Subject: Small robot arm to sell with our workbench cells

Hello,

We make light automation for workshops and sell it through dealers. Their customers load small machines and pack parts by hand, and want help with that at the same bench. Please design a six-axis collaborative robot arm, delivered with a small electric two-finger gripper. We expect to sell 800 a year. It is a mid-priced product: cost matters, but not ahead of accuracy and safety.

The arm must carry 3 kg at its flange, tool included, over two shifts a day. Reach is 622 mm from the shoulder axis to the last joint's axis. Each joint should turn at least 135° either way from mid-travel, at 150°/s or more. We need ±0.05 mm repeatability. Two people lift it onto the bench, so keep it under 16 kg with the gripper. Our cabinets are low: the shoulder axis may be at most 160 mm above the table. The gripper should take parts 8 to 28 mm wide, up to 0.8 kg.

It bolts to our tables with four M6 on a 110 mm circle. The tool flange follows ISO 9409-1-50-4-M6. Our control box supplies 48 V DC, CAN and two 24 V safety lines through a nine-pin M23 plug; average draw should be about 200 W. Expect dust, splashes (IP54) and rooms up to 40 °C.

People stand next to it. It must stop on contact, within ISO/TS 15066, and hold its load when power fails. A trapped person must be freed without power. Nothing along the arm may catch a sleeve.

Dealers must be able to change a joint with hand tools. We are a machine shop with an assembly room. Tooling has to pay back within two years, and four assemblers build the whole yearly number.

Regards,
Product management

The designer's answer:

**1. What the shoulder has to hold**

The worst case is the arm held out level with 3 kg. The links are 280 and 240 mm, and the wrist adds 102 mm, which makes the 622 mm. With the wrist set diagonally, the flange centre stands 520 + √(102² + 100²) = 663 mm from the shoulder.

With estimated link masses, J2 must hold 9.81 × (4.2×0.14 + 2.3×0.445 + 1.5×0.52 + 1.5×0.62 + 0.8×0.62 + 3×0.663) = 57 N m. The same sum about the elbow gives J3 26 N m, and about J4 6.5 N m. J1 carries no weight about its own axis, but must start and stop the whole arm.

**2. Two joint sizes**

- The large joint serves J1 to J3. Its motor gives 0.85 N m: 0.85 × 100 × 0.72 = 61 N m through the gear, against 57 needed. The gear allows 107 N m for starts and stops.
- The small joint serves J4 to J6: 0.25 × 100 × 0.56 = 14 N m. It could not hold the elbow's 26.
- Six large joints would save a set of parts, but gear, bearing and motor weigh 0.45 kg more each. At the wrist that adds 0.45 × 9.81 × (0.52 + 0.52 + 0.62) = 7 N m, and J2 would need 64 of its 61.

Both motors run at 3,000 rpm, so every joint turns at 180°/s.

**3. A low shoulder and an offset arm**

J1's motor in the base would need a 111 mm joint and a 54 mm bend above it: 165 mm, over the limit. So J1 sits in the shoulder housing that it turns. The base is then 76 mm high, and the shoulder axis lies 76 + 64 = 140 mm above the table.

The forearm runs 64 + 54 = 118 mm beside the upper arm. Their radii add up to 83.5 mm, so the two tubes can pass each other. The wrist lies back close to the upper arm's plane. At J3's 150° its axis is still 240 × sin 30° = 120 mm from the upper arm's centreline, and the radii there add up to 84 mm, so it clears while J4 keeps the tool turned away.

**4. Gear and measurement for ±0.05 mm**

A planetary gear with only one arc minute of play would move the tool 0.18 mm at 622 mm. We use strain wave gears of 100:1 and crossed-roller output bearings. The wave generator is rigid, so the pilots that centre the gear parts have 0.006 mm of play on diameter.

One encoder board reads two magnet rings, one on the rotor and one on the output. About 19 bits is expected, or 2π/524,288 × 663 = 0.008 mm at the tool. Shims under both ring hubs set the 0.4 mm reading gaps.

The large output bearing is rated for 250 N m of tilt. J2's peak puts 107 N m on J1's.

**5. Wires through the middle**

A cable outside the arm would catch sleeves and need slack for each joint's full turn. Each joint therefore has a steel tube, bored 10.1 mm, which is pressed into its output flange and runs through the hollow rotor shaft. The bus is clipped on both sides of the joint, so it twists only between the clips. J4 and J5 ask about 1,900° per metre of wire rated for 3,000°. Supply wires are doubled: 200 W at 48 V is 4.2 A.

Each joint has its own drive board under its cap. An aluminium bridge leads the power stage's heat into the motor bell.

**6. Holding, letting go and feeling contact**

A spring lifts a pin between the four teeth of a star on the rotor. The star slips between friction linings, which limits what a stop at speed puts on the gear: 110 N × 0.35 × 2 × 12.8 mm × 100 = 99 N m at a large joint. That is above the 57 to be held, but only 8 N m below the gear's 107, and the gear's own friction adds to its load while the arm drives it. Both this and the linings' friction must be checked, and the clutch springs set to suit. A solenoid frees the pin, and its plunger ends in a hand button under the cap. A sunk pad of NBR rubber, glued into the cap, presses this button. Silicone would be softer, but glue doesn't hold on it. The pad must go in 2.5 mm, which is 3 mm below the cap's face. A fingertip of 8 mm radius reaches about 3.8 mm, a forearm of 40 mm only 0.8 mm, so leaning on a cap doesn't free the joint.

A friction disc brake would hold without free play, but needs a magnet strong enough to part its faces. Ours pushes against a 1.7 N spring, once the motor has taken the arm's load off the pin.

Contact is sensed from motor current. Torque sensors would feel lighter touches, but would add six sensors and length to every joint.

**7. Structure and how it is made**

| Pieces | Making | Why |
|---|---|---|
| Base, housings, forearm (A356) | gravity die cast, milled, powder coated | A solid block round a large housing weighs 2.7 kg, most of it chips. In the housings and the forearm, sand cores form the hollows on both sides of the inner web, so the die needs no sliding cores. |
| Upper arm tube, spigot, bells, shields (6061) | turned and drilled; notches milled in bells and shields | round parts for our own lathes, without tooling |
| Output flanges (7075) | turned and drilled | they carry the gear's pilots |
| Caps, cap rings, slide rings, push pads | moulded | 2,400 of each size a year, and 4,800 pads |
| Stars, washers, covers, clips | laser cut | flat, without tooling |

The upper arm's weakest ring is 2.8 mm thick and pierced by twelve countersunk holes. At 107 N m it sees 107,000 × 43.8 / (0.79 × 671,000) = 9 MPa, or about 27 at the holes, against a fatigue strength of about 95. Eight M4 hold a large joint in its housing by friction: 8 × 3.6 kN × 0.15 × 37 mm = 160 N m, against the gear's 107.

**8. The gripper**

One pinion between two racks moves both jaws by 13 mm and keeps the part centred. The pads stand 31.4 mm apart when open and 5.4 mm when closed. The gearmotor's 0.27 N m on a 4.5 mm pitch radius gives 30 N a rack, and about 20 N a jaw is expected after friction. Its brake keeps the grip without power.

**9. Bought parts**

Strain wave sets, crossed-roller bearings, frameless motors, ball bearings, seals, solenoids, magnet rings, gearmotor, connectors, screws and dowels. The wave generators' bores and the large output bearings are made to order.

**Assembly**

1. Build and test each joint on the bench.
2. Bolt J1 to the base. Notches in its shield and bell let the key reach the output screws.
3. Slide the housing over, screw it down from the cap end and fit the drive board.
4. Lay the next bus in the open branch, add J2, then the upper arm tube.
5. Build the upper half from the tool ring back to the elbow spigot.
6. Plug the halves together outside the tube's mouth, join them with twelve radial screws and stretch the band over these.
7. Close the caps and the tool end, then fit the adapter and, by its four captive screws, the gripper. Close the base last.

For service, cap, drive board and housing come off in reverse, and the joint leaves as one unit.

**Check against the brief**

- 3 kg at the flange: not shown. J2 needs 57 of 61 N m, but link masses and gear efficiency are estimates. That is with the load's centre at the flange; 100 mm beyond it, J2 needs about 59. The margin is thin, so weigh the links and test the motor's heating over two shifts; if it fails, J2 needs a stronger motor. Gear and bearing life must be worked out from the daily cycle.
- Reach: met, 622 mm.
- Travel: met in the joints themselves, ±150° at J3 and ±175° elsewhere, against 135°. Missed at J2 over the bench: about 110° from upright the elbow meets the table, as its axis is then 140 + 280 × cos 110° = 44 mm up and its radius is 45 mm. Question to the buyer: is 110° enough there, as even a 160 mm shoulder would give only about 114°?
- Speed: met on motor rating, 180°/s against 150.
- Repeatability: to be tested.
- Mass: met by estimate, 14.4 of 16 kg with gripper.
- Shoulder height: met, 140 of 160 mm.
- Table, flange and plug: met, four M6 on 110 mm, four on 50 mm and a nine-pin M23.
- 48 V: met, the motors' rating. 200 W average: to be tested.
- IP54: missed at the gripper, whose jaw slots have no seal; to be tested on the arm. Each slot needs a rubber seal that follows its jaw; its room and its drag on the 20 N grip have to be worked out.
- 40 °C: to be tested.
- Stop on contact: to be tested against ISO/TS 15066. Gear friction hides light touches, so the speed allowed near people must be worked out. So must a guard for the 34.5 mm gap between the passing tubes, which can trap a hand.
- Holding without power: met by torque, 99 N m against 57. The star can turn up to 90° before it meets the pin, so with the arm held out the tool may sink about 10 mm from J2 alone, and 19 mm with J3 and J4. The buyer must say if this is allowed; if not, the star needs more teeth, and the pin a stronger spring and solenoid to rise within the shorter gaps. Catching at full speed is to be tested.
- Freeing a person: to be tested. The sealed pad in each cap presses the hand button without power or tools, as taking out four cap screws a joint first would be slow. The push must be tried with the arm's load on the pin, as no motor takes it off then. Someone must hold the arm meanwhile, up to 57 / 0.663 = 86 N at the flange.
- Nothing to catch: met along the arm, whose wires run inside and whose joint gaps are 0.5 mm; missed at the tool, where the gripper's lead loops outside. A smooth cover must enclose plug and lead as far as the gripper, which makes the tool end wider. Its shape round the lead's bend, its fixing and how it comes off with the gripper have to be worked out.
- Gripper: width met, 5.4 to 31.4 mm for 8 to 28. 0.8 kg is to be tested, as the gearmotor's torque must be confirmed before ordering.
- Joint change by dealers: hand tools reach every screw; the time is to be tested.
- Price, tooling payback and labour: not costed. Release needs quotes and a timed build, at 800 / 4 = 200 arms a year per assembler.

Other open points: there are no hard stops, so the controller alone protects the wires from over-twisting; each joint needs one. Anyone can press a cap's pad, and with the motors off that joint then sinks, so the pad needs a guard that opens without tools. The bearings and wave generators made to order tie us to their suppliers. The foundry must supply the castings in T6.

The model that follows has no lead cover, jaw seals, hard stops or guards yet. Its release waits for these and their tests, for the buyer's answer on J2's travel and for every test still open above.

design.py (build123d, millimetres) builds the pieces and their assembly, and ends with product, the parts list, where each made piece names the folder of its shop programs. Its other words: bodies: what moves as one, the first standing still; joins: how the copies of a body hold; joints: a tree, each at 0 in the pose drawn; stops: copies that meet at the end of a range; couples: gears, screws, belts and cables; springs: their two ends; order: each copy with the way it comes from, and how far; show: about six seconds of the product at work; stands: false if it is held, hung or bolted down; mounted: what a wall, door or bench holds; yearly: how many are made in a year; spec: the ratings, loads, sizes and flows of such a product; drives: what moves each axis; tools: tool points with their payload; harnesses: wires and cables with their ends, holds and runs, cut to length. Part 1 of 4:

FILE: design.py
import functools
import math
from collections import defaultdict, namedtuple

from build123d import *


# Links
SHOULDER_HEIGHT, UPPER_ARM, FOREARM, WRIST_TO_FLANGE = 140, 280, 240, 100
POSE = (16, 39.5, 42, -8.5, 90, -15)
TRAVEL = (175, 175, 150, 175, 175, 175)
RATIO, SPEED, PAYLOAD = 100, 180, 3

# Fits and standard sizes
PRESS, CLOSE, SLIP, BOND, LEAD = 0.036, 0.02, 0.04, 0.06, 0.4  # on diameter; lead-in chamfer
EDGE_BREAK = 0.3  # on the cut rims of the castings
TRUE = 0.006  # on diameter, at each pilot that centres a part of a strain wave gear: three in a row leave 0.018 of run-out
PITCH = {1.6: 0.35, 2: 0.4, 2.5: 0.45, 3: 0.5, 4: 0.7, 5: 0.8, 6: 1}
CLEAR = {1.6: 1.8, 2: 2.4, 2.5: 2.9, 3: 3.4, 4: 4.5, 5: 5.5, 6: 6.6}
SUNK_HEAD = 2.24  # ISO 10642: head over thread
DOWEL_D, DOWEL_LENGTH, LINK_DOWEL_LENGTH, DOWEL_IN_LINK = 4, 12, 8, 4
LOCK_WASHER = (2.2, 3.8, 1.8)  # DIN 25201 for M4: bore radius, outer radius, height
BOARD_T = 1.6

# Every joint: z = 0 is the face of the driven link, +z points to the cap and +x to the branch
SEAM, CROTCH_R, BRANCH_TAPER = 0.5, 8, 0.6
MARK_D, MARK_LENGTH, MARK_DEPTH = 1.5, 3, 0.4  # zero marks
LINK_FLANGE_T, WEB_T, WEB_FACE_H = 8, 5, 3
FLANGE_T, PILOT_H, FLANGE_HUB_R, FLANGE_SPIGOT_H = 5, 2.5, 9, 1.5
TUBE_R, TUBE_BORE_R, BUSH_R, BUSH_H, SCREW_FLAT, SET_SCREW_L = 6, 5.05, 8, 3.5, 0.25, 6
SEAL_W, SEAL_Z, SEAL_T, SEAL_GRIP, SLIDE_RING_T = 2.5, 5.5, 3, 0.4, 5.4
GATE_FLAT = 0.5  # sinks the slide ring's gate
CUP_Z, CUP_BORE_R, CUP_BOSS_R, CUP_BOSS_T, CUP_SCREW_R, SPLINE_T = 0.5, 8, 16, 3, 12, 7.5  # CSG-20-2A
CUP_ROOM_R, CUP_THREAD = 27, 7
SHIELD_RIM, SHIELD_T, BELL_SPIGOT, BELL_FLANGE_T, BELL_END_T, BELL_WALL = 3, 6, 1.5, 3, 7, 3
NOTCH_W, NOTCH_IN, NOTCH_ROUND, RETAINER_SUNK = 12, 3.1, 3, 0.15
END_TURN = 3
BEARING_RI, BEARING_RO, BEARING_W, BEARING_LIP_R, WAVE_T = 8.5, 13, 5, 11.5, 0.8  # 6803
TUBE_BEARING_RO, TUBE_BEARING_W = 9, 4  # 6701
SHAFT_BORE_R, SHAFT_END_R, SHAFT_SHOULDER_R, ROTOR_BORE_R, WAVE_GENERATOR_H = 6.5, 8, 9.75, 10, 8
# Behind the motor, heights count from the top of its bell
HUB_FOOT, HUB_FLANGE_TOP, HUB_TOP, HUB_R, HUB_FLAT = 0.5, 4, 11.2, 11, 10.3
LINING_R, LINING_T, PRESSURE_T, CLUTCH_SPRING_H = 14.5, 0.5, 0.8, 1.6
STAR_T, STAR_ROOT_R, STAR_TIP_R, STAR_TOOTH, STAR_TEETH = 1.5, 15.5, 19, 5, 4
CIRCLIP_T, CIRCLIP_GROOVE_R, CIRCLIP_GROOVE_W = 1.2, 10.5, 1.3  # DIN 471 for 22 mm
BRAKE_ANGLE, BRAKE_R, BRAKE_STROKE, BRAKE_POST_Y = 195, 21.5, 2, 9
PIN_STEM_R, PIN_STEM, PIN_HEAD_R, PIN_NECK_R = 2.5, 5.5, 4, 2
SOLENOID_PLATE_T, SOLENOID_PLATE_R, SOLENOID_R, SOLENOID_L, SOLENOID_POLE, SOLENOID_THREAD = 2, 6.1, 6.25, 26, 12, (8, 0.5)
PLUNGER_R, PLUNGER_ROD_R, PLUNGER_L = 3, 1, 30
TRACK_RI, TRACK_RO, TRACK_T, TRACK_COLLAR, READER_R, READ_GAP = 7.5, 14.5, 1.5, 0.8, 11.24, 1.3  # iC-MU with 32 pole pairs
ENCODER_HUB_T, ENCODER_HUB_LIP, ENCODER_FLANGE_T, ENCODER_BOSS_R, ENCODER_SCREW_Z, ENCODER_SCREW_L = 5, 0.8, 1, 9, 2.3, 3
# Each ring's height is gauged from the pillars' tops, and the shim under its hub is chosen to bring it to 0.4 +- 0.05 from its reader
ROTOR_SHIM, OUTPUT_SHIM = (SHAFT_END_R, 11, 0.5), (5.1, 5.95, 0.9)  # bore radius, outer radius, middle thickness
PILLAR_R, PILLAR_ANGLE, PILLAR_LOW, PILLAR_HIGH = 24.5, 15, 14, 9
LEADS_ANGLE, LEADS_R, LEADS_HOLE = 58, 23, 5
LEAD_GUIDE_R, LEAD_GUIDE_BORE_R, LEAD_GUIDE_L, LEAD_GUIDE_SEAT = 3, 2, 20, 5
SINK_ANGLE, SINK_POST_RI, SINK_POST, SINK_PLATE_T, SINK_FORK, SINK_SCREW_Z = 36, 20, (7.5, 10), 2.5, 5.5, 15.6  # heat bridge
GAP_PAD_AT, GAP_PAD, GAP_PAD_T = (14.8, 7.3), (10, 12), 2  # under the six MOSFETs
ENCODER_BOARD_R, DRIVE_BOARD_R, BOARD_HOLE_R = 27.6, 34, 7
DRIVE_NOTCHES = ((31, -8, 8), (30, LEADS_ANGLE, 8), (BRAKE_R, BRAKE_ANGLE, SOLENOID_R + 0.5))  # radius, angle, size: bus, motor wires, solenoid
CLIP_T, CLIP_EYE_R, CLIP_RIM_R, CLIP_SLIT = 3, 2, 4, 2
DRIVE_CLIP_ARMS = ((PILLAR_R, PILLAR_ANGLE + 180), (13, -70))  # length and angle: to the joint's axis, to the bus notch
POWER_SOCKET, BUS_SOCKET, MOTOR_SOCKET, TOOL_POWER_SOCKET = (-29.5, 8.5), (-4, -10), (-11.5, 19), (-8, -12)  # pin 1 of each Nano-Fit socket
SIGNAL_SOCKET = (-10.6, -1.3)  # CAN and the safety wires through the joint
STAR_Z = HUB_FLANGE_TOP + LINING_T
STAR_TOP = STAR_Z + STAR_T
PRESSURE_Z = STAR_TOP + LINING_T
CIRCLIP_Z = PRESSURE_Z + PRESSURE_T + CLUTCH_SPRING_H
TUBE_BEARING_Z = HUB_TOP - TUBE_BEARING_W
SOLENOID_Z = STAR_TOP + BRAKE_STROKE
ENCODER_HUB_Z = PILLAR_LOW + BOARD_T + READ_GAP + TRACK_T
DRIVE_BOARD_Z = PILLAR_LOW + BOARD_T + PILLAR_HIGH
SINK_H = DRIVE_BOARD_Z - GAP_PAD_T
# Caps
CAP_SCREW_IN, CAP_BOSS_R, CAP_BOSS_H, CAP_FOOT_R = 4, 3.5, 10, 2.3
GASKET_T, GASKET_SQUEEZED = 1.5, 1  # closed-cell silicone foam
CAP_RIM_T, CAP_H, CAP_WALL, CAP_LIP = 1.5, 4.5, 1.8, 2
PUSH_PAD_R, PUSH_HOLE_R, PUSH_SEAT, PUSH_PAD_T, PUSH_STEM_L = 8, 6.5, 1, 0.5, 1.5  # the stem ends 0.5 above the hand button
RING_EDGE_T, RING_FLOOR = 1.2, 1


class JointSize:
    """One of the two sizes of joint."""

    def __init__(self, name, **sizes):
        self.name = name
        vars(self).update(sizes)
        self.skirt_r = self.reducer_r + 1
        self.seal_r = self.reducer_r + SEAL_W
        self.circle_r = self.reducer_r - 3
        self.bell_r = self.stator_r + BELL_WALL
        self.lug_r = self.bell_r + 4
        self.web_r = self.bell_r + SLIP / 2
        self.stator_z = self.reducer_top + SHIELD_T + BELL_SPIGOT
        self.web_z = self.stator_z + BELL_FLANGE_T
        self.bush_z = self.tube_foot - 1
        self.tube_top = self.bell_top + ENCODER_HUB_Z + ENCODER_HUB_T - ENCODER_HUB_LIP - OUTPUT_SHIM[2]
        self.shaft_top = self.bell_top + TUBE_BEARING_Z - 0.5
        self.cap_circle_r = self.r - CAP_SCREW_IN
        self.clutch_fitted = CLUTCH_SPRING_H - (self.clutch_springs - 1) * self.clutch_strip  # they nest, so their forces add


# rated: the motor's torque through the gear, at 72% in the large joint and 56% in the small; peak: the gear's limit for starts and stops
LARGE = JointSize(
    "Large", r=45, axis_z=64, branch=54, top=111, ring_w=9,
    bore_r=41, reducer_r=41, ring_top=15, reducer_top=29.5, race_r=31.5, race_depth=2.5, spline_r=35, spline_circle_r=31, flexspline_r=24.6,
    pilot_r=32, spigot_r=31.5, tube_foot=-2, hub_top=3.2, stator_r=30, rotor_r=18.5, stack=24, bell_top=75.5,
    screws=12, screw_length=22, spline_screws=16, spline_screw_length=16, spline_thread=6.3,
    dowel_angle=0, notch_angle=1, lug_angles=(16, 76), lug_dowel_angle=136, lug_screw=4, lug_hole=4.3, web_face_r=41.2,
    rated=61, peak=107, motor_torque=0.85, amps=5.3, stator_grams=350, rotor_grams=145,
    clutch_springs=2, clutch_strip=0.35, clutch_force=55, clutch_free=2.9, clutch_grams=0.55)
SMALL = JointSize(
    "Small", r=39, axis_z=53, branch=49, top=97.5, ring_w=8,
    bore_r=35.5, reducer_r=35, ring_top=19, reducer_top=28.5, race_r=25, race_depth=3, spline_r=25, spline_circle_r=22, flexspline_r=17.5,
    pilot_r=27, spigot_r=24, tube_foot=2, hub_top=11, stator_r=25, rotor_r=15, stack=10, bell_top=62,
    screws=8, screw_length=25, spline_screws=8, spline_screw_length=8, spline_thread=7,
    dowel_angle=22.5, notch_angle=-4, lug_angles=(22.5, 67.5), lug_dowel_angle=12.5, lug_screw=3, lug_hole=3.6, web_face_r=35,
    rated=14, peak=28, motor_torque=0.25, amps=2, stator_grams=115, rotor_grams=32,
    clutch_springs=1, clutch_strip=0.3, clutch_force=30, clutch_free=3, clutch_grams=0.5)
SIZES = (LARGE, LARGE, LARGE, SMALL, SMALL, SMALL)

# Base
BASE_H = SHOULDER_HEIGHT - LARGE.axis_z
BASE_R, BASE_FOOT, BASE_NECK_Z, BASE_BOLT_R, DRAFT = 64, 15, 61, 55, 2
NECK_BLEND, FOOT_BLEND = 20, 10
POCKET_APEX, POCKET_HALF_ANGLE, POCKET_ROUND = 42, 36, 6
BASE_ROOM_R, COVER_R, COVER_T, COVER_DEPTH, COVER_SCREW_R = 41.5, 50, 1.5, 5, 45.5
INLET_Z, INLET_PAD_W, INLET_BORE, INLET_HOLES, INLET_FLANGE, INLET_FLANGE_T = 24, 34, 20, 19.8, 26, 2.5  # M23 square flange
EARTH_AT, EARTH_BOSS_R, EARTH_Z = (0, -35), 6, 20
CLIP_AT, CLIP_BOSS_Z, COVER_SPACER_R = (35, 0), 23, 2.5
# Upper arm and forearm
ARM_TUBE_L = UPPER_ARM - 2 * LARGE.branch
ARM_FLANGE_T, SPIGOT_L, RADIAL_SCREWS = 7, 18, 12
BAND_W, BAND_T = 20, 1.2
LABEL_H, LABEL_ARC, LABEL_T, LABEL_Z, LABEL_ANGLE = 90, 90, 0.3, 16, 55
FOREARM_R, FOREARM_WALL = 38.5, 4
# Tool end: z = 0 is J6's output face
TOOL_FACE = SMALL.axis_z - WRIST_TO_FLANGE
TOOL_RING_T, LIGHT_T, TOOL_EDGE = 12.5, 4, 1.5
TOOL_RING_BORE_R, TOOL_ROOM_R, TOOL_FLOOR, TOOL_BOARD_R, TOOL_BOARD_SCREW_R = 19, 26.5, -34, 26, 22.5
ISO_BOSS_R, ISO_BOSS_H, ISO_RECESS_R, ISO_RECESS_H, ISO_CIRCLE_R = 31.5, 6, 15.75, 6, 25  # ISO 9409-1-50-4-M6
TOOL_SCREW_R, TOOL_SCREW_Z, TOOL_DOWEL_R, TOOL_DOWEL_ANGLE, TOOL_SEAT_ANGLE = 30.5, -37, 31.5, 45, 10
RELIEF_R, RELIEF_DEPTH, RELIEF_LAND_W = 27, 1, 4.5  # under the tool board
TOOL_LAND_R, WINDOW_W, LIGHT_PLAY = 36.5, 4, 0.2
BUTTON_Z, BUTTON_R, BUTTON_ANGLES, TOOL_SOCKET_ANGLE, PORT_SEAT_R, PORT_THREAD = -26, 7.5, (0, -90), 180, 37, (12, 1)
LAMPS, LAMP_ANGLE = 8, -12
# Gripper: z = 0 is the tool flange's face, the jaws travel along x
GRIPPER_ANGLE = 135
ADAPTER_R, ADAPTER_T, ADAPTER_SPIGOT_H = 37, 7, 4
GRIP_W, GRIP_D, GRIP_L, GRIP_EDGE, BLOCK_H, PLATE_T = 45, 36, 72, 1.5, 9.5, 1.5
PANEL_W, PANEL_DEPTH, SIDE_COVER_W, SIDE_COVER_T = 16, 0.4, 31, 2
RECESS_X, RECESS_L, RECESS_ROUND = 13, 46, 3
TAG_W, TAG_H, TAG_Z = 27, 12, -15
SIDE_SCREW_Y, SIDE_SCREW_Z, PIN_HOLE_X, PIN_HOLE_Z, LEAD_Z = 12, (-28, -46, -64), 18, (-33, -46, -59), -38
GRIP_ROOM_X, GRIP_ROOM_Y, CARD_X, CARD_W, TIE_AT, BLOCK_SCREW_AT = 19, 8.5, -15.4, 19, (12.5, 13.6), (5, 14.3)
TIE_SEAT, GRIP_DOWEL_AT = 18.5, (6.5, 13.6)
MODULE, PINION_TEETH, BACKLASH, JAW_STROKE = 0.5, 18, 0.04, 13
JOURNAL_R, PINION_BUSH_R, BUSH_COLLAR_R, BUSH_COLLAR_T = 1.5, 2.5, 3.5, 0.5  # the pinion's lower bearing
JOURNAL_PLAY = 0.07  # on diameter, before the press fit closes the bush's bore
PLATE_DOWEL, PLATE_DOWEL_AT, PLATE_SLOT_L = (2, 6), (18.5, 14.3), 2.6
RACK_X, RACK_BACK, RACK_H, KEEL_X, KEEL_Y, TONGUE_Y, TONGUE_H = (-4.5, 19.5), 10.5, 5.5, 9, 5.7, 7.5, 1.5
BRIDGE_L, BRIDGE_W, BRIDGE_H, BRIDGE_LEG, BRIDGE_T = 28, 16, 17, 5, 2.5
GEARMOTOR_R, GEARMOTOR_L, GEARMOTOR_SCREW_R, COUPLING_R, COUPLING_L = 11, 52, 6.5, 4, 12
FINGER_W, FINGER_T, FINGER_FOOT_T, FINGER_CRANK, FINGER_KNEE, FINGER_TIP = 9, 5, 5, 3, (-104, -109), -119
PAD_W, PAD_T = 8, 0.8
GRIP_FOOT = -ADAPTER_T - GRIP_L
BLOCK_FOOT = GRIP_FOOT - BLOCK_H
FINGER_TOP = BLOCK_FOOT - PLATE_T - 0.3
PINION_R = MODULE * PINION_TEETH / 2

UP = (Align.CENTER, Align.CENTER, Align.MIN)
DOWN = (Align.CENTER, Align.CENTER, Align.MAX)


# ---------------------------------------------------------------- Sketch and hole helpers

def polar(r, angle):
    return r * math.cos(math.radians(angle)), r * math.sin(math.radians(angle))


def circle_of(r, count, start=None):
    """Evenly spaced spots; unless a start is given they straddle the x axis."""
    return [polar(r, (180 / count if start is None else start) + 360 * k / count) for k in range(count)]


def corners_of(x, y):
    return [(x, y), (-x, y), (-x, -y), (x, -y)]


def from_below(spots):
    """The same spots, for a face that looks down."""
    return [(x, -y) for x, y in spots]


def taper(height):
    return height * math.tan(math.radians(DRAFT))


def chamfered(points):
    """An outline whose corners (a, b, chamfer) are broken by that much."""
    out = []
    for k, p in enumerate(points):
        if len(p) == 2:
            out.append(p)
            continue
        for q in (points[k - 1], points[(k + 1) % len(points)]):
            share = p[2] / math.dist(p[:2], q[:2])
            out.append((p[0] + (q[0] - p[0]) * share, p[1] + (q[1] - p[1]) * share))
    return out


def half_section(points):
    """The sketch of a round piece, from corners (r, z) or (r, z, chamfer)."""
    with BuildSketch(Plane.XZ) as sketch:
        with BuildLine():
            Polyline(*chamfered(points), close=True)
        make_face()
    return sketch.sketch


def ring_profile(ri, ro, z0, z1):
    return [(ri, z0), (ro, z0), (ro, z1), (ri, z1)]


def above(z):
    return Plane.XY.offset(z)


def below(z):
    return Plane((0, 0, z), x_dir=(1, 0, 0), z_dir=(0, 0, -1))


def beside(r, angle, z):
    """The plane that touches a cylinder at this angle and height; its x points up."""
    return Plane((*polar(r, angle), z), x_dir=(0, 0, 1), z_dir=(*polar(1, angle), 0))


# kind: drill, flat (flat-bottomed), ream, tap (d is the thread) or sink (d is the countersink's mouth)
Holes = namedtuple("Holes", "kind face spots d depth through pitch", defaults=(0, False, None))


def pilot_of(holes):
    """Diameter and depth that are drilled before tapping or reaming."""
    if holes.kind == "tap":
        pitch = holes.pitch or PITCH[holes.d]
        return holes.d - pitch, holes.depth + 2 * pitch
    return holes.d - 0.2, holes.depth + 0.6


def drill(*patterns):
    """Cuts hole patterns in the part that is being built."""
    for holes in patterns:
        with Locations(*[holes.face.location * Pos(*spot) for spot in holes.spots]):
            if holes.kind == "sink":
                Cone(0, holes.d / 2, holes.d / 2, align=DOWN, mode=Mode.SUBTRACT)
                continue
            Cylinder(holes.d / 2, holes.depth, align=DOWN, mode=Mode.SUBTRACT)
            if holes.kind in ("tap", "ream") and not holes.through:
                d, depth = pilot_of(holes)
                Cylinder(d / 2, depth, align=DOWN, mode=Mode.SUBTRACT)


def output_spots(s):
    """The screws between a joint and its link; they straddle its dowel."""
    return circle_of(s.circle_r, s.screws, s.dowel_angle + 180 / s.screws)


def flange_retainers(s):
    return circle_of(s.circle_r - 0.5, 4, s.dowel_angle + 360 / s.screws)


def lug_spots(s):
    """The screws between a joint and its housing. By friction alone eight M4 carry 160 N m or more, and eight M3 78."""
    return [spot for angle in s.lug_angles for spot in circle_of(s.lug_r, 4, angle)]


def lug_dowel(s):
    return [polar(s.lug_r - 0.5, s.lug_dowel_angle)]


def bell_retainers(s):
    return circle_of(s.lug_r - 0.5, 4, s.lug_dowel_angle)[1:]


def output_holes(s, face, depth=LINK_FLANGE_T, through=True):
    """The threads and the dowel hole by which a link takes a joint's output"""
    return [Holes("tap", face, output_spots(s), 3, depth, through),
            Holes("ream", face, [polar(s.circle_r, s.dowel_angle)], DOWEL_D, DOWEL_IN_LINK)]


def zero_marks(r, face, *angles):
    return Holes("flat", face, [polar(r + MARK_D / 2 - MARK_DEPTH, a) for a in angles], MARK_D, MARK_LENGTH)


# ---------------------------------------------------------------- Housings, forearm, upper arm, base

def branch_face(s):
    return beside(s.branch, 0, s.axis_z)


def barrel_room(s, past):
    """The sketch of what the sand core leaves in a joint's barrel; the web and the skirt keep their machining stock."""
    web_foot, web_top = s.web_z - 1, s.web_z + WEB_T + 1
    return half_section([(0, SEAM - past), (s.bore_r - 0.5, SEAM - past), (s.bore_r - 0.5, web_foot, 1.4), (s.web_r - 1.5, web_foot),
                         (s.web_r - 1.5, web_top), (s.bore_r, web_top, 1.4), (s.bore_r, s.top + past), (0, s.top + past)])


def barrel_seats(s):
    """The sketch of what is machined in the barrel: seal seat, skirt, and both faces and the bore of the web"""
    seat, web_top = SEAL_Z + SEAL_T, s.web_z + WEB_T
    return half_section([(0, SEAM), (s.seal_r + 0.3, SEAM), (s.seal_r, SEAM + 0.3), (s.seal_r, seat), (s.skirt_r, seat), (s.skirt_r, s.web_z),
                         (s.web_r, s.web_z), (s.web_r, web_top), (s.web_face_r, web_top), (s.web_face_r, web_top + WEB_FACE_H), (0, web_top + WEB_FACE_H)])


def barrel_holes(s):
    return [Holes("drill", below(s.web_z), from_below(lug_spots(s)), s.lug_hole, WEB_T, True),
            Holes("ream", below(s.web_z), from_below(lug_dowel(s)), DOWEL_D + 0.05, WEB_T, True),
            Holes("tap", above(s.top), circle_of(s.cap_circle_r, 4), 2.5, 6.5),
            zero_marks(s.r, below(SEAM), 0)]


def branch_holes(s):
    seat = output_holes(s, branch_face(s), LINK_FLANGE_T + 1, False) if s is LARGE else output_holes(s, branch_face(s))
    return [*seat, zero_marks(s.r, branch_face(s), *((90, -90) if s is LARGE else (0, 90)))]


def pilot_bore(s):
    """The sketch of the bore that centres a joint's output on its link"""
    return half_section([(0, 0), (s.pilot_r + LEAD, 0), (s.pilot_r, -LEAD), (s.pilot_r, -LINK_FLANGE_T - 0.5), (0, -LINK_FLANGE_T - 0.5)])


@functools.cache
def tee_skin(s, past=12):
    """Barrel and branch with their blended crotch, running on past all three faces."""
    with BuildPart() as skin:
        with Locations((0, 0, -past)):
            Cylinder(s.r, s.top + 2 * past, rotation=(0, 0, 180), align=UP)
        with Locations(beside(0, 0, s.axis_z)):
            Cone(s.r - BRANCH_TAPER, s.r + BRANCH_TAPER * past / s.branch, s.branch + past, align=UP)
        fillet(skin.edges().filter_by(GeomType.BSPLINE), CROTCH_R)
    return skin.part


@functools.cache
def tee_room(s, branch_r, branch_end, past=1):
    """The hollow of a tee, around its web and cap bosses"""
    with BuildPart() as room:
        with BuildSketch(beside(0, 0, s.axis_z)):
            Circle(branch_r)
        extrude(amount=branch_end)
        with Locations((0, 0, s.web_z + WEB_T + 1)):
            if s is LARGE:  # the branch opens above the web only, so a wall carries the web all round
                Cylinder(2 * s.r, s.web_z, align=DOWN, mode=Mode.SUBTRACT)
            else:
                Cylinder(s.bore_r + 1.5, WEB_T + 2, align=DOWN, mode=Mode.SUBTRACT)
        revolve(barrel_room(s, past).rotate(Axis.Z, 180), Axis.Z)
        with Locations((0, 0, s.top - CAP_BOSS_H)):
            with PolarLocations(s.cap_circle_r, 4, 45):
                Cylinder(CAP_BOSS_R, CAP_BOSS_H + 1.5, align=UP, mode=Mode.SUBTRACT)
    return room.part


def rims(body):
    """The edges round the flat faces of a body that is still solid."""
    return [edge for face in body.faces().filter_by(GeomType.PLANE) for edge in face.edges()]


def make_housing(s):
    with BuildPart() as housing:
        add(tee_skin(s))
        for face in (below(SEAM), above(s.top), branch_face(s)):
            split(bisect_by=face, keep=Keep.BOTTOM)
        chamfer(rims(housing), EDGE_BREAK)
        add(tee_room(s, s.bore_r - 1, s.branch - LINK_FLANGE_T), mode=Mode.SUBTRACT)
        revolve(barrel_seats(s), Axis.Z, mode=Mode.SUBTRACT)
        revolve(branch_face(s).location * pilot_bore(s), Axis((0, 0, s.axis_z), (1, 0, 0)), mode=Mode.SUBTRACT)
        drill(*barrel_holes(s), *branch_holes(s))
    return housing.part


ELBOW_BEND_R = LARGE.branch
ELBOW_X = FOREARM - ELBOW_BEND_R
ELBOW_FACE = Plane((FOREARM, 0, SMALL.axis_z - ELBOW_BEND_R), x_dir=(-1, 0, 0), z_dir=(0, 0, -1))


def elbow_sections(wall=0):
    """Circles along the elbow's quarter turn, swelling from the forearm's size to the large joint's."""
    sections = []
    for k in range(9):
        t = k / 8
        rise, run = polar(1, 90 * t)
        plane = Plane((ELBOW_X + ELBOW_BEND_R * run, 0, ELBOW_FACE.origin.Z + ELBOW_BEND_R * rise), x_dir=(run, 0, rise), z_dir=(rise, 0, -run))
        sections.append(Face(Wire.make_circle(FOREARM_R + (LARGE.r - FOREARM_R) * t * t * (3 - 2 * t) - wall, plane)))
    return sections


@functools.cache
def forearm_skin(past=12):
    with BuildPart() as skin:
        with Locations((0, 0, -past)):
            Cylinder(SMALL.r, SMALL.top + 2 * past, rotation=(0, 0, 180), align=UP)
        with Locations(beside(0, 0, SMALL.axis_z)):
            Cylinder(FOREARM_R, ELBOW_X, align=UP)
        fillet(skin.edges().filter_by(GeomType.BSPLINE), CROTCH_R)
        loft(elbow_sections())
    return skin.part


@functools.cache
def forearm_room(past=1):
    with BuildPart() as room:
        loft(elbow_sections(FOREARM_WALL))
        split(bisect_by=ELBOW_FACE.offset(-LINK_FLANGE_T), keep=Keep.BOTTOM)
        add(tee_room(SMALL, FOREARM_R - FOREARM_WALL, ELBOW_X, past))
    return room.part


ELBOW_HOLES = output_holes(LARGE, ELBOW_FACE)


def make_forearm():
    with BuildPart() as forearm:
        add(forearm_skin())
        with Locations(below(SEAM), above(SMALL.top)):
            Cylinder(SMALL.r + 10, 20, align=UP, mode=Mode.SUBTRACT)
        chamfer(rims(forearm), EDGE_BREAK)
        add(forearm_room(), mode=Mode.SUBTRACT)
        revolve(barrel_seats(SMALL), Axis.Z, mode=Mode.SUBTRACT)
        revolve(ELBOW_FACE.location * pilot_bore(LARGE), Axis((FOREARM, 0, 0), (0, 0, 1)), mode=Mode.SUBTRACT)
        drill(*barrel_holes(SMALL), *ELBOW_HOLES)
    return forearm.part


LINK_PILOT_R = LARGE.pilot_r - SLIP / 2
LINK_BORE_R = LARGE.pilot_r - 3
NECK_R = LARGE.r - BAND_T
ARM_TUBE_PROFILE = [(LINK_BORE_R, -PILOT_H, LEAD), (LINK_PILOT_R, -PILOT_H, LEAD), (LINK_PILOT_R, 0), (LARGE.r, 0, LEAD), (LARGE.r, ARM_TUBE_L - BAND_W),
                    (NECK_R, ARM_TUBE_L - BAND_W), (NECK_R, ARM_TUBE_L, LEAD), (LARGE.bore_r, ARM_TUBE_L, LEAD), (LARGE.bore_r, ARM_FLANGE_T), (LINK_BORE_R, ARM_FLANGE_T, LEAD)]
RADIAL_ANGLES = [360 * k / RADIAL_SCREWS for k in range(RADIAL_SCREWS)]
RADIAL_FROM_END = 12
RADIAL_FACES = [beside(NECK_R, a, ARM_TUBE_L - RADIAL_FROM_END) for a in RADIAL_ANGLES]
ARM_TUBE_HOLES = [Holes("drill", below(0), output_spots(LARGE), CLEAR[3], ARM_FLANGE_T, True),
                  Holes("ream", below(0), [(LARGE.circle_r, 0)], DOWEL_D + 0.05, ARM_FLANGE_T, True)]
ARM_TUBE_RADIAL_HOLES = [Holes("drill", face, [(0, 0)], CLEAR[3], 4, True) for face in RADIAL_FACES]
RADIAL_SINK = 7.1


def make_upper_arm_tube():
    with BuildPart() as tube:
        revolve(half_section(ARM_TUBE_PROFILE), Axis.Z)
        drill(*ARM_TUBE_HOLES, *ARM_TUBE_RADIAL_HOLES, *[Holes("sink", face, [(0, 0)], RADIAL_SINK) for face in RADIAL_FACES])
    return tube.part


SPIGOT_R = LARGE.bore_r - SLIP
SPIGOT_PROFILE = [(LINK_BORE_R, -PILOT_H, LEAD), (LINK_PILOT_R, -PILOT_H, LEAD), (LINK_PILOT_R, 0), (SPIGOT_R, 0, LEAD), (SPIGOT_R, SPIGOT_L, 1), (LINK_BORE_R, SPIGOT_L, 1)]
SPIGOT_HOLES = [Holes("drill", below(0), output_spots(LARGE), CLEAR[3], SPIGOT_L, True),
                Holes("ream", below(0), [(LARGE.circle_r, 0)], DOWEL_D + 0.05, DOWEL_LENGTH - DOWEL_IN_LINK + 0.2)]
SPIGOT_RADIAL_HOLES = [Holes("tap", beside(SPIGOT_R, a, RADIAL_FROM_END), [(0, 0)], 3, 12, True) for a in RADIAL_ANGLES]


def make_elbow_spigot():
    with BuildPart() as spigot:
        revolve(half_section(SPIGOT_PROFILE), Axis.Z)
        drill(*SPIGOT_HOLES, *SPIGOT_RADIAL_HOLES)
    return spigot.part


def make_band():  # moulded undersize, and stretched on
    with BuildPart() as band:
        revolve(half_section(ring_profile(NECK_R - 0.5, LARGE.r, 0, BAND_W)), Axis.Z)
    return band.part


def make_label():
    with BuildPart() as label:
        revolve(half_section(ring_profile(LARGE.r, LARGE.r + LABEL_T, 0, LABEL_H)), Axis.Z, LABEL_ARC)
    return label.part


INLET_FACE = beside(BASE_R, 90, INLET_Z)
BASE_TOP_HOLES = [*output_holes(LARGE, above(BASE_H)), zero_marks(LARGE.r, above(BASE_H), 180)]
EARTH_SPOT = Holes("flat", below(EARTH_Z - 1), [(EARTH_AT[0], -EARTH_AT[1])], 10.5, 1)
BASE_FOOT_HOLES = [Holes("drill", below(0), circle_of(BASE_BOLT_R, 4), CLEAR[6], BASE_FOOT, True),
                   Holes("ream", below(0), circle_of(BASE_BOLT_R, 2, 0), 5, 8),
                   Holes("tap", below(COVER_DEPTH), circle_of(COVER_SCREW_R, 4, 20), 3, 6.5),
                   Holes("tap", below(CLIP_BOSS_Z), [CLIP_AT], 2.5, 8),
                   Holes("tap", below(EARTH_Z), EARTH_SPOT.spots, 3, 7.5)]
BASE_INLET_HOLES = [Holes("drill", INLET_FACE, [(0, 0)], INLET_BORE, 26, True),
                    Holes("tap", INLET_FACE, corners_of(INLET_HOLES / 2, INLET_HOLES / 2), 3, 7)]


def base_casting(stock=0):
    """The flared body with its hollow, its inlet pad and its bosses for earth and cable clip; stock lies on the faces to be machined."""
    ceiling = BASE_H - LINK_FLANGE_T
    with BuildPart() as body:
        with BuildSketch(Plane.XZ.offset(-BASE_ROOM_R - 1)) as pad:
            with Locations((0, -stock)):
                Trapezoid(INLET_PAD_W + 2 * taper(stock), INLET_Z + INLET_PAD_W / 2 + stock, 90 - DRAFT, align=(Align.CENTER, Align.MIN))
            fillet(pad.vertices().group_by(Axis.Y)[-1], 5)
        extrude(amount=BASE_ROOM_R + 1 - BASE_R - 2 * stock)
        if stock:
            split(bisect_by=Plane((0, BASE_R + 2 * stock, -stock), z_dir=(0, 1, taper(1))), keep=Keep.BOTTOM)
        with BuildSketch(Plane.XZ) as wall:
            Polygon((BASE_ROOM_R + taper(stock) / 2, -stock), (BASE_R + taper(stock), -stock), (BASE_R - taper(BASE_FOOT + 2), BASE_FOOT + 2),
                    (LARGE.r + taper(BASE_H - BASE_NECK_Z), BASE_NECK_Z), (LARGE.r - taper(stock), BASE_H + stock),
                    (LARGE.pilot_r - 3, BASE_H + stock), (LARGE.pilot_r - 2.5, ceiling), (LARGE.circle_r + 1.6, ceiling), align=None)
            for z, blend in ((BASE_NECK_Z, NECK_BLEND), (BASE_FOOT + 2, FOOT_BLEND)):
                fillet(wall.vertices().filter_by_position(Axis.Y, z - 1, z + 1), blend)
        revolve(axis=Axis.Z)
        with BuildSketch(above(ceiling)):
            with Locations((EARTH_AT[0], EARTH_AT[1] - 2)):
                RectangleRounded(2 * EARTH_BOSS_R, 2 * EARTH_BOSS_R + 2, 3)
        extrude(amount=EARTH_Z - 1 - ceiling, taper=DRAFT)
        with BuildSketch(above(ceiling)):
            with Locations((CLIP_AT[0] + 2, CLIP_AT[1])):
                RectangleRounded(2 * EARTH_BOSS_R, 9, 3)
        extrude(amount=CLIP_BOSS_Z - ceiling, taper=DRAFT)
    return body.part


def bolt_pocket():
    """The sketch of one V-shaped bolt pocket, on the x axis."""
    with BuildSketch() as pocket:
        x, y = polar(40, POCKET_HALF_ANGLE)
        Polygon((POCKET_APEX, 0), (POCKET_APEX + x, -y), (POCKET_APEX + x, y), align=None)
        fillet(pocket.vertices().sort_by(Axis.X)[0], POCKET_ROUND)
    return pocket.sketch


def make_base():
    with BuildPart() as base:
        add(base_casting())
        foot, *_, top = base.faces().filter_by(Axis.Z).sort_by(Axis.Z)
        pad = base.faces().filter_by(Axis.Y).sort_by(Axis.Y)[-1]
        chamfer([edge for face in (foot, top, pad) for edge in face.outer_wire().edges()], EDGE_BREAK)
        extrude([Pos(0, 0, BASE_FOOT) * Rot(0, 0, 45 + 90 * k) * bolt_pocket().face() for k in range(4)], BASE_H, dir=(0, 0, 1), mode=Mode.SUBTRACT)
        revolve(Pos(0, 0, BASE_H) * pilot_bore(LARGE), Axis.Z, mode=Mode.SUBTRACT)
        Cylinder(COVER_R, COVER_DEPTH, align=UP, mode=Mode.SUBTRACT)
        drill(EARTH_SPOT, *BASE_TOP_HOLES, *BASE_FOOT_HOLES, *BASE_INLET_HOLES)
    return base.part


def make_base_gasket():
    with BuildPart() as gasket:
        with BuildSketch():
            Circle(COVER_R - 0.3)
            Circle(BASE_ROOM_R, mode=Mode.SUBTRACT)
            with PolarLocations(COVER_SCREW_R, 4, -20):
                Circle(COVER_SPACER_R, mode=Mode.SUBTRACT)
        extrude(amount=GASKET_T)
    return gasket.part


def make_base_cover():
    with BuildPart() as cover:
        with BuildSketch():
            Circle(COVER_R - 0.3)
            with PolarLocations(COVER_SCREW_R, 4, -20):
                Circle(CLEAR[3] / 2, mode=Mode.SUBTRACT)
        extrude(amount=COVER_T)
    return cover.part


# ---------------------------------------------------------------- Caps

def make_cap(s):
    crown_r = s.r - s.ring_w - 0.25
    with BuildPart() as cap:
        revolve(half_section([(s.bore_r - 1.9, 0), (s.bore_r - 1.8, -CAP_LIP), (s.bore_r - 0.9, -CAP_LIP), (s.bore_r - 0.8, 0)]), Axis.Z)  # centring lip
        with PolarLocations(s.cap_circle_r, 4, 45):
            Cylinder(CAP_BOSS_R + 1.5, CAP_LIP, align=DOWN, mode=Mode.SUBTRACT)
        revolve(half_section([(0, CAP_H - CAP_WALL), (crown_r - CAP_WALL - 0.2, CAP_H - CAP_WALL), (crown_r - CAP_WALL, 0), (s.r, 0), (s.r - 0.05, CAP_RIM_T),
                              (crown_r, CAP_RIM_T), (crown_r - 0.1, CAP_H, 0.3), (0, CAP_H)]), Axis.Z)
        with PolarLocations(s.cap_circle_r, 4, 45):  # feet that set the gasket's squeeze
            Cone(CAP_FOOT_R - 0.05, CAP_FOOT_R, GASKET_SQUEEZED, align=DOWN)
        drill(Holes("drill", above(CAP_RIM_T), circle_of(s.cap_circle_r, 4), CLEAR[2.5], CAP_RIM_T + GASKET_SQUEEZED, True),
              Holes("flat", above(CAP_H), [polar(BRAKE_R, BRAKE_ANGLE)], 2 * PUSH_PAD_R, PUSH_SEAT),
              Holes("drill", above(CAP_H), [polar(BRAKE_R, BRAKE_ANGLE)], 2 * PUSH_HOLE_R, CAP_WALL, True))
    return cap.part


def make_push_pad():
    """Seals the cap over the hand button; its rim lies on a ledge, so a push doesn't peel it off."""
    rim_r = PUSH_PAD_R - 0.1
    with BuildPart() as pad:
        revolve(half_section([(0, -PUSH_STEM_L), (PLUNGER_R, -PUSH_STEM_L, 0.3), (PLUNGER_R, 0), (rim_r, 0), (rim_r, PUSH_PAD_T), (0, PUSH_PAD_T)]), Axis.Z)
    return pad.part


def make_cap_ring(s):
    height = CAP_H - CAP_RIM_T - 0.2
    with BuildPart() as ring:
        revolve(half_section([(s.r - s.ring_w, 0), (s.r - 0.1, 0), (s.r - 0.15, RING_EDGE_T, 0.3), (s.r - s.ring_w + 0.05, height)]), Axis.Z)
        with Locations((0, 0, height)):
            with PolarLocations(s.cap_circle_r, 4, 45):
                CounterBoreHole(CLEAR[2.5] / 2, 2.6, height - RING_FLOOR)
    return ring.part


def make_cap_gasket(s):
    with BuildPart() as gasket:
        with BuildSketch():
            Circle(s.r - 0.2)
            Circle(s.bore_r, mode=Mode.SUBTRACT)
            with PolarLocations(s.cap_circle_r, 4, 45):
                Circle(CAP_BOSS_R + 0.5)
                Circle(CAP_FOOT_R, mode=Mode.SUBTRACT)
        extrude(amount=GASKET_T)
    return gasket.part


# ---------------------------------------------------------------- Inside a joint

CUP_SCREWS = circle_of(CUP_SCREW_R, 8)
RETAINER_SINK = 2 * (SUNK_HEAD + RETAINER_SUNK)


def output_flange_profile(s):
    spigot_r, spigot_top, pilot_r, rim_r = s.spigot_r - TRUE / 2, FLANGE_T + FLANGE_SPIGOT_H, s.pilot_r - SLIP / 2, s.reducer_r - 0.1
    if s is LARGE:  # dished for the flexspline's cup, over a boss for its screws
        foot, hub_r = CUP_Z - CUP_THREAD, CUP_BORE_R - TRUE / 2
        under = [(BUSH_R, foot, 0.3), (CUP_BOSS_R + 1, foot, LEAD), (CUP_BOSS_R + 1, -PILOT_H)]
        over = [(CUP_ROOM_R, spigot_top, LEAD), (CUP_ROOM_R, CUP_Z), (hub_r, CUP_Z), (hub_r, s.hub_top)]
    else:
        under, over = [(BUSH_R, -PILOT_H, 0.3)], [(FLANGE_HUB_R, spigot_top), (FLANGE_HUB_R, s.hub_top, LEAD)]
    return [*under, (pilot_r, -PILOT_H, LEAD), (pilot_r, 0), (rim_r, 0, 0.3), (rim_r, FLANGE_T, 0.3), (spigot_r, FLANGE_T), (spigot_r, spigot_top, 0.3), *over,
            (TUBE_R, s.hub_top, LEAD), (TUBE_R, s.tube_foot), (TUBE_BORE_R, s.tube_foot), (TUBE_BORE_R, s.bush_z), (BUSH_R, s.bush_z)]


def output_flange_holes(s):
    retainers = from_below(flange_retainers(s))
    return [Holes("drill", below(0), from_below(output_spots(s)), CLEAR[3], FLANGE_T, True),
            Holes("ream", below(0), [polar(s.circle_r, -s.dowel_angle)], DOWEL_D + 0.05, FLANGE_T, True),
            Holes("drill", below(0), retainers, CLEAR[2], FLANGE_T, True),
            Holes("sink", below(0), retainers, RETAINER_SINK),
            *[Holes("tap", below(CUP_Z - CUP_THREAD), CUP_SCREWS, 5, CUP_THREAD, True)] * (s is LARGE)]


def make_output_flange(s):
    with BuildPart() as flange:
        revolve(half_section(output_flange_profile(s)), Axis.Z)
        drill(*output_flange_holes(s))
    return flange.part


def screw_flat(r, angle, z):
    """Cuts the flat for a set screw, from this height to the end of the shaft that is being built."""
    with Locations(beside(r - SCREW_FLAT, angle, z)):
        Box(20, r, 1, align=(Align.MIN, Align.CENTER, Align.MIN), mode=Mode.SUBTRACT)


def output_tube_profile(s):
    seat_r, free_r = TUBE_R + PRESS / 2, TUBE_R - CLOSE / 2
    return [(TUBE_BORE_R, s.tube_foot), (seat_r, s.tube_foot, 0.3), (seat_r, s.hub_top), (free_r, s.hub_top + 1), (free_r, s.tube_top, 0.3), (TUBE_BORE_R, s.tube_top)]


def make_output_tube(s):
    with BuildPart() as tube:
        revolve(half_section(output_tube_profile(s)).rotate(Axis.Z, 180), Axis.Z)
        screw_flat(TUBE_R, 0, s.bell_top + ENCODER_HUB_Z)
    return tube.part


def notches(s):
    """The sketch of the gaps between the lugs of shield and bell, through which the output screws and their key pass."""
    with BuildSketch() as gaps:
        with PolarLocations(s.circle_r - NOTCH_IN, s.screws, s.notch_angle):
            RectangleRounded(NOTCH_W, NOTCH_W, NOTCH_ROUND, align=(Align.MIN, Align.CENTER))
    return gaps.sketch


def front_shield_profile(s):
    top = SHIELD_T + BELL_SPIGOT
    return [(s.spline_r, -SHIELD_RIM, LEAD), (s.reducer_r - 0.25, -SHIELD_RIM, LEAD), (s.reducer_r - 0.25, top, LEAD), (s.bell_r, top, 0.3), (s.bell_r, SHIELD_T),
            (BEARING_RO, SHIELD_T, 0.3), (BEARING_RO, SHIELD_T - BEARING_W), (BEARING_LIP_R, SHIELD_T - BEARING_W), (BEARING_LIP_R, 0), (s.spline_r, 0)]


SHIELD_SCREW_Z = SHIELD_T - 3.2


def rim_gaps(s):
    """The angles of the notches and of the housing screws."""
    return [s.notch_angle + 360 * k / s.screws for k in range(s.screws)] + [angle + 90 * k for angle in s.lug_angles for k in range(4)]


def front_shield_holes(s):
    top = SHIELD_T + BELL_SPIGOT
    return [Holes("drill", above(SHIELD_T), circle_of(s.spline_circle_r, s.spline_screws), CLEAR[3], SHIELD_T, True),
            Holes("flat", above(top), circle_of(s.spline_circle_r, s.spline_screws), 6, top - SHIELD_SCREW_Z),
            Holes("ream", above(top), lug_dowel(s), DOWEL_D, DOWEL_IN_LINK),
            Holes("tap", above(top), bell_retainers(s), 2, 4),
            Holes("tap", above(top), lug_spots(s), s.lug_screw, top + SHIELD_RIM, True)]


def make_front_shield(s):
    with BuildPart() as shield:
        revolve(half_section(front_shield_profile(s)), Axis.Z)
        extrude(notches(s), 2 * SHIELD_T, both=True, mode=Mode.SUBTRACT)
        if s is LARGE:  # notches and threads graze its rim's bore, so the rim is cut right through there, and four tabs centre the spline
            with Locations(*[Rot(0, 0, angle) * Pos(s.spline_r, 0) for angle in rim_gaps(s)]):
                Box(2 * NOTCH_W, NOTCH_W, SHIELD_RIM, align=DOWN, mode=Mode.SUBTRACT)
        drill(*front_shield_holes(s))
    return shield.part


def motor_bell_profile(s):
    foot, floor, stack_top = s.stator_z - BELL_SPIGOT + 0.2, s.bell_top - BELL_END_T, s.stator_z + END_TURN + s.stack
    spigot_r, rim_r, seat_top = s.bell_r - TRUE / 2, s.reducer_r - 0.25, floor + BEARING_W + WAVE_T
    return [(s.stator_r + BOND / 2, foot, LEAD), (spigot_r, foot, 0.3), (spigot_r, s.stator_z), (rim_r, s.stator_z, 0.3), (rim_r, s.web_z, LEAD), (s.bell_r, s.web_z),
            (s.bell_r, s.web_z + WEB_T), (s.bell_r - 0.3, s.web_z + WEB_T + 1.5), (s.bell_r - 0.3, s.bell_top, 0.8),  # the land that centres the housing
            (BEARING_LIP_R, s.bell_top), (BEARING_LIP_R, seat_top), (BEARING_RO, seat_top), (BEARING_RO, floor, LEAD),
            (s.stator_r - 0.75, floor), (s.stator_r - 0.75, stack_top), (s.stator_r + BOND / 2, stack_top)]


BRAKE = Rot(0, 0, BRAKE_ANGLE) * Pos(BRAKE_R, 0, 0)
BRAKE_POSTS = [tuple((BRAKE * Pos(0, y, 0)).position)[:2] for y in (BRAKE_POST_Y, -BRAKE_POST_Y)]
PILLARS = circle_of(PILLAR_R, 3, PILLAR_ANGLE)
LEADS_AT, SINK_SCREW = polar(LEADS_R, LEADS_ANGLE), polar(SINK_POST_RI + SINK_POST[0] / 2, SINK_ANGLE)
SINK_FOOT = Pos(*SINK_SCREW) * Rot(0, 0, SINK_ANGLE)


def motor_bell_holes(s):
    top = above(s.bell_top)
    return [Holes("drill", above(s.web_z), lug_spots(s), CLEAR[s.lug_screw], BELL_FLANGE_T, True),
            Holes("ream", above(s.web_z), lug_dowel(s), DOWEL_D + 0.05, BELL_FLANGE_T, True),
            Holes("tap", top, [*PILLARS, *BRAKE_POSTS, SINK_SCREW], 2.5, 5.2),
            Holes("ream", top, [polar(BRAKE_R, BRAKE_ANGLE)], 2 * PIN_STEM_R, BELL_END_T, True),
            Holes("flat", top, [LEADS_AT], LEADS_HOLE, BELL_END_T + 1),
            Holes("flat", top, [LEADS_AT], 2 * LEAD_GUIDE_R + 0.1, LEAD_GUIDE_SEAT)]


def bell_retainer_holes(s):
    return Holes("drill", above(s.web_z), bell_retainers(s), CLEAR[2], BELL_FLANGE_T, True)


def make_motor_bell(s):
    with BuildPart() as bell:
        revolve(half_section(motor_bell_profile(s)), Axis.Z)
        extrude(notches(s), s.bell_top, mode=Mode.SUBTRACT)
        drill(*motor_bell_holes(s), bell_retainer_holes(s), Holes("sink", above(s.web_z), bell_retainers(s), RETAINER_SINK))
    return bell.part


HUB_SCREW_ANGLES, HUB_SCREW_Z = (0, 90), (HUB_FOOT + HUB_FLANGE_TOP) / 2


def rotor_shaft_profile(s):
    nose, front, stack, rear = s.reducer_top - WAVE_GENERATOR_H, s.reducer_top + SHIELD_T, s.stator_z + END_TURN, s.bell_top - BELL_END_T
    shim = s.bell_top + HUB_FOOT - ROTOR_SHIM[2]
    end_r, journal_r, seat_r, tail_r = SHAFT_END_R + PRESS / 2, BEARING_RI + 0.005, ROTOR_BORE_R - BOND / 2, SHAFT_END_R - CLOSE / 2
    return [(SHAFT_BORE_R, nose), (end_r, nose, LEAD), (end_r, s.reducer_top), (journal_r, s.reducer_top), (journal_r, front), (SHAFT_SHOULDER_R, front),
            (SHAFT_SHOULDER_R, stack - 2), (ROTOR_BORE_R + 1, stack - 2), (ROTOR_BORE_R + 1, stack), (seat_r, stack), (seat_r, stack + s.stack), (SHAFT_SHOULDER_R, stack + s.stack + 1),
            (SHAFT_SHOULDER_R, rear), (journal_r, rear), (journal_r, shim), (tail_r, shim), (tail_r, s.shaft_top, LEAD), (SHAFT_BORE_R, s.shaft_top)]


def make_rotor_shaft(s):
    with BuildPart() as shaft:
        revolve(half_section(rotor_shaft_profile(s)).rotate(Axis.Z, 180), Axis.Z)
        for angle in HUB_SCREW_ANGLES:
            screw_flat(SHAFT_END_R, angle, s.bell_top + HUB_FOOT + 0.5)
    return shaft.part

def slide_ring_profile(s):
    return [(s.reducer_r + 0.25, 0), (s.seal_r - 0.25, 0), (s.seal_r - 0.31, SLIDE_RING_T, 0.3), (s.reducer_r + 0.31, SLIDE_RING_T)]


def make_slide_ring(s):
    with BuildPart() as ring:
        revolve(half_section(slide_ring_profile(s)), Axis.Z)
        split(bisect_by=Plane((s.seal_r - 0.25 - GATE_FLAT, 0, 0), z_dir=(1, 0, 0.01)), keep=Keep.BOTTOM)  # the gate's vestige stays off the housing
    return ring.part


TRACK_SEAT_R, CIRCLIP_GROOVE_TOP = HUB_R - CLOSE / 2, CIRCLIP_Z + CIRCLIP_T
ROTOR_HUB_PROFILE = [(SHAFT_END_R, HUB_FOOT, 0.2), (LINING_R, HUB_FOOT, 0.3), (LINING_R, HUB_FLANGE_TOP), (TRACK_SEAT_R, HUB_FLANGE_TOP), (TRACK_SEAT_R, HUB_TOP, 0.2),
                     (TUBE_BEARING_RO, HUB_TOP, 0.3), (TUBE_BEARING_RO, TUBE_BEARING_Z), (SHAFT_END_R, TUBE_BEARING_Z)]
ROTOR_HUB_HOLES = [Holes("tap", beside(LINING_R, a, HUB_SCREW_Z), [(0, 0)], 2, LINING_R - SHAFT_END_R + 0.5, True) for a in HUB_SCREW_ANGLES]


def make_rotor_hub():
    with BuildPart() as hub:
        revolve(half_section(ROTOR_HUB_PROFILE).rotate(Axis.Z, -90), Axis.Z)
        revolve(half_section(ring_profile(CIRCLIP_GROOVE_R, HUB_R, CIRCLIP_GROOVE_TOP - CIRCLIP_GROOVE_W, CIRCLIP_GROOVE_TOP)), Axis.Z, mode=Mode.SUBTRACT)
        with BuildSketch(above(STAR_TOP)):  # two flats drive the pressure washer
            with PolarLocations(HUB_FLAT + 1, 2):
                Rectangle(2, HUB_R)
        extrude(amount=HUB_TOP, mode=Mode.SUBTRACT)
        drill(*ROTOR_HUB_HOLES)
    return hub.part


def make_pressure_washer():
    with BuildPart() as washer:
        with BuildSketch() as bore:
            Circle(HUB_R + 0.1)
            Rectangle(2 * HUB_FLAT + 0.2, 2 * LINING_R, mode=Mode.INTERSECT)
        Cylinder(LINING_R, PRESSURE_T, align=UP)
        extrude(bore.sketch, PRESSURE_T, mode=Mode.SUBTRACT)
    return washer.part


def make_brake_star():
    with BuildPart() as star:
        with BuildSketch() as outline:
            Circle(STAR_ROOT_R)
            with PolarLocations(STAR_ROOT_R, STAR_TEETH):
                Rectangle(8, STAR_TOOTH)
            Circle(STAR_TIP_R, mode=Mode.INTERSECT)
            fillet([v for v in outline.vertices() if math.hypot(v.X, v.Y) < STAR_ROOT_R + 0.1], 0.8)
            Circle(HUB_R + 0.1, mode=Mode.SUBTRACT)
        extrude(amount=STAR_T)
    return star.part


# The head stands between the star's teeth, and its edges are square so that no tooth can cam it out; pushed down, only the neck faces the star
BRAKE_PIN_PROFILE = [(0, -PIN_STEM), (PIN_STEM_R - SLIP / 2, -PIN_STEM, 0.3), (PIN_STEM_R - SLIP / 2, STAR_Z), (PIN_HEAD_R, STAR_Z), (PIN_HEAD_R, STAR_TOP),
                     (PIN_NECK_R, STAR_TOP), (PIN_NECK_R, SOLENOID_Z, 0.2), (0, SOLENOID_Z)]


def make_brake_pin():
    with BuildPart() as pin:
        revolve(half_section(BRAKE_PIN_PROFILE), Axis.Z)
    return pin.part


# 1.1 N at rest and 1.7 N released: at full speed it lifts pin and plunger 1.5 mm within the 3.2 ms of one gap
BRAKE_SPRING_D, BRAKE_SPRING_WIRE, BRAKE_SPRING_COILS, BRAKE_SPRING_FREE, BRAKE_SPRING_L = 6, 0.35, 3, 8.5, STAR_Z


def make_brake_spring():
    with BuildPart() as spring:
        revolve(half_section(ring_profile(BRAKE_SPRING_D / 2 - BRAKE_SPRING_WIRE, BRAKE_SPRING_D / 2, 0, BRAKE_SPRING_L)), Axis.Z)
    return spring.part


SOLENOID_HOLE = Holes("tap", above(SOLENOID_PLATE_T), [(0, 0)], SOLENOID_THREAD[0], SOLENOID_PLATE_T, True, SOLENOID_THREAD[1])


def solenoid_plate_outline():
    with BuildSketch() as outline:
        SlotCenterToCenter(2 * BRAKE_POST_Y, 7.5, rotation=90)
        Circle(SOLENOID_PLATE_R)
        fillet(outline.vertices().filter_by(lambda v: 1 < abs(v.Y) < SOLENOID_PLATE_R), 2)
        with Locations((0, BRAKE_POST_Y), (0, -BRAKE_POST_Y)):
            Circle(CLEAR[2.5] / 2, mode=Mode.SUBTRACT)
    return outline.sketch


def make_solenoid_plate():
    with BuildPart() as plate:
        extrude(solenoid_plate_outline(), SOLENOID_PLATE_T)
        drill(SOLENOID_HOLE)
    return plate.part


ENCODER_HUB_SEAT = ENCODER_HUB_T - ENCODER_HUB_LIP  # the lip rests on the shim on the tube's end
ENCODER_HUB_PROFILE = [(TUBE_R, 0, 0.3), (TRACK_SEAT_R, 0, 0.2), (TRACK_SEAT_R, ENCODER_FLANGE_T), (ENCODER_BOSS_R, ENCODER_FLANGE_T), (ENCODER_BOSS_R, ENCODER_HUB_T, 0.3),
                       (TUBE_BORE_R, ENCODER_HUB_T, 0.5), (TUBE_BORE_R, ENCODER_HUB_SEAT), (TUBE_R, ENCODER_HUB_SEAT)]
ENCODER_HUB_HOLE = Holes("tap", beside(ENCODER_BOSS_R, 0, ENCODER_SCREW_Z), [(0, 0)], 2, ENCODER_BOSS_R - TUBE_R + 0.5, True)


def make_encoder_hub():
    with BuildPart() as hub:
        revolve(half_section(ENCODER_HUB_PROFILE).rotate(Axis.Z, 180), Axis.Z)
        drill(ENCODER_HUB_HOLE)
    return hub.part


def sink_post():
    with BuildSketch() as post:
        with Locations(SINK_FOOT):
            RectangleRounded(*SINK_POST, 2)
    return post.sketch


def sink_plate():
    """The sketch of the plate under the MOSFETs. It forks round a pillar, which keeps it from turning."""
    with BuildSketch() as plate:
        with Locations((GAP_PAD_AT[0] - GAP_PAD[0] / 2, GAP_PAD_AT[1] - GAP_PAD[1] / 2)):
            Rectangle(ENCODER_BOARD_R, ENCODER_BOARD_R, align=Align.MIN)
        Circle(ENCODER_BOARD_R + 0.2, mode=Mode.INTERSECT)
        with Locations(SINK_FOOT * Pos(0, SINK_POST[1] / 2)):
            Rectangle(2 * ENCODER_BOARD_R, ENCODER_BOARD_R, align=(Align.CENTER, Align.MIN), mode=Mode.SUBTRACT)
        SlotCenterPoint(polar(PILLAR_R + SINK_FORK, PILLAR_ANGLE), PILLARS[0], SINK_FORK, mode=Mode.SUBTRACT)
        fillet(plate.vertices().filter_by(lambda v: math.dist((v.X, v.Y), PILLARS[0]) > SINK_FORK / 2 + 0.1), 0.8)
    return plate.sketch


SINK_HOLES = [Holes("flat", above(SINK_H), [SINK_SCREW], 5, SINK_H - SINK_SCREW_Z), Holes("drill", above(SINK_SCREW_Z), [SINK_SCREW], CLEAR[2.5], SINK_SCREW_Z, True)]


def make_heat_bridge():
    """Leads the power stage's 2 W into the motor bell, and so into the housing, at about 5 K a watt."""
    with BuildPart() as bridge:
        extrude(sink_post(), SINK_H - SINK_PLATE_T, dir=(0, 0, 1))
        extrude(above(SINK_H) * sink_plate(), SINK_PLATE_T, dir=(0, 0, -1))
        drill(*SINK_HOLES)
    return bridge.part


def make_gap_pad():
    with BuildPart() as pad:
        with BuildSketch():
            RectangleRounded(*GAP_PAD, 0.8)
        extrude(amount=GAP_PAD_T)
    return pad.part


def make_lead_guide():
    """Takes the motor's leads past the brake star and the rotor's magnet ring."""
    return make_ring(LEAD_GUIDE_BORE_R, LEAD_GUIDE_R, LEAD_GUIDE_L)


def make_cable_bush():
    with BuildPart() as bush:
        revolve(half_section([(TUBE_BORE_R - 0.1, 0), (BUSH_R, 0), (BUSH_R - 0.1, BUSH_H), (TUBE_BORE_R, BUSH_H)]), Axis.Z)
        fillet(bush.edges().filter_by(GeomType.CIRCLE).group_by(Axis.Z)[-1].sort_by(SortBy.RADIUS)[0], 2.5)
    return bush.part
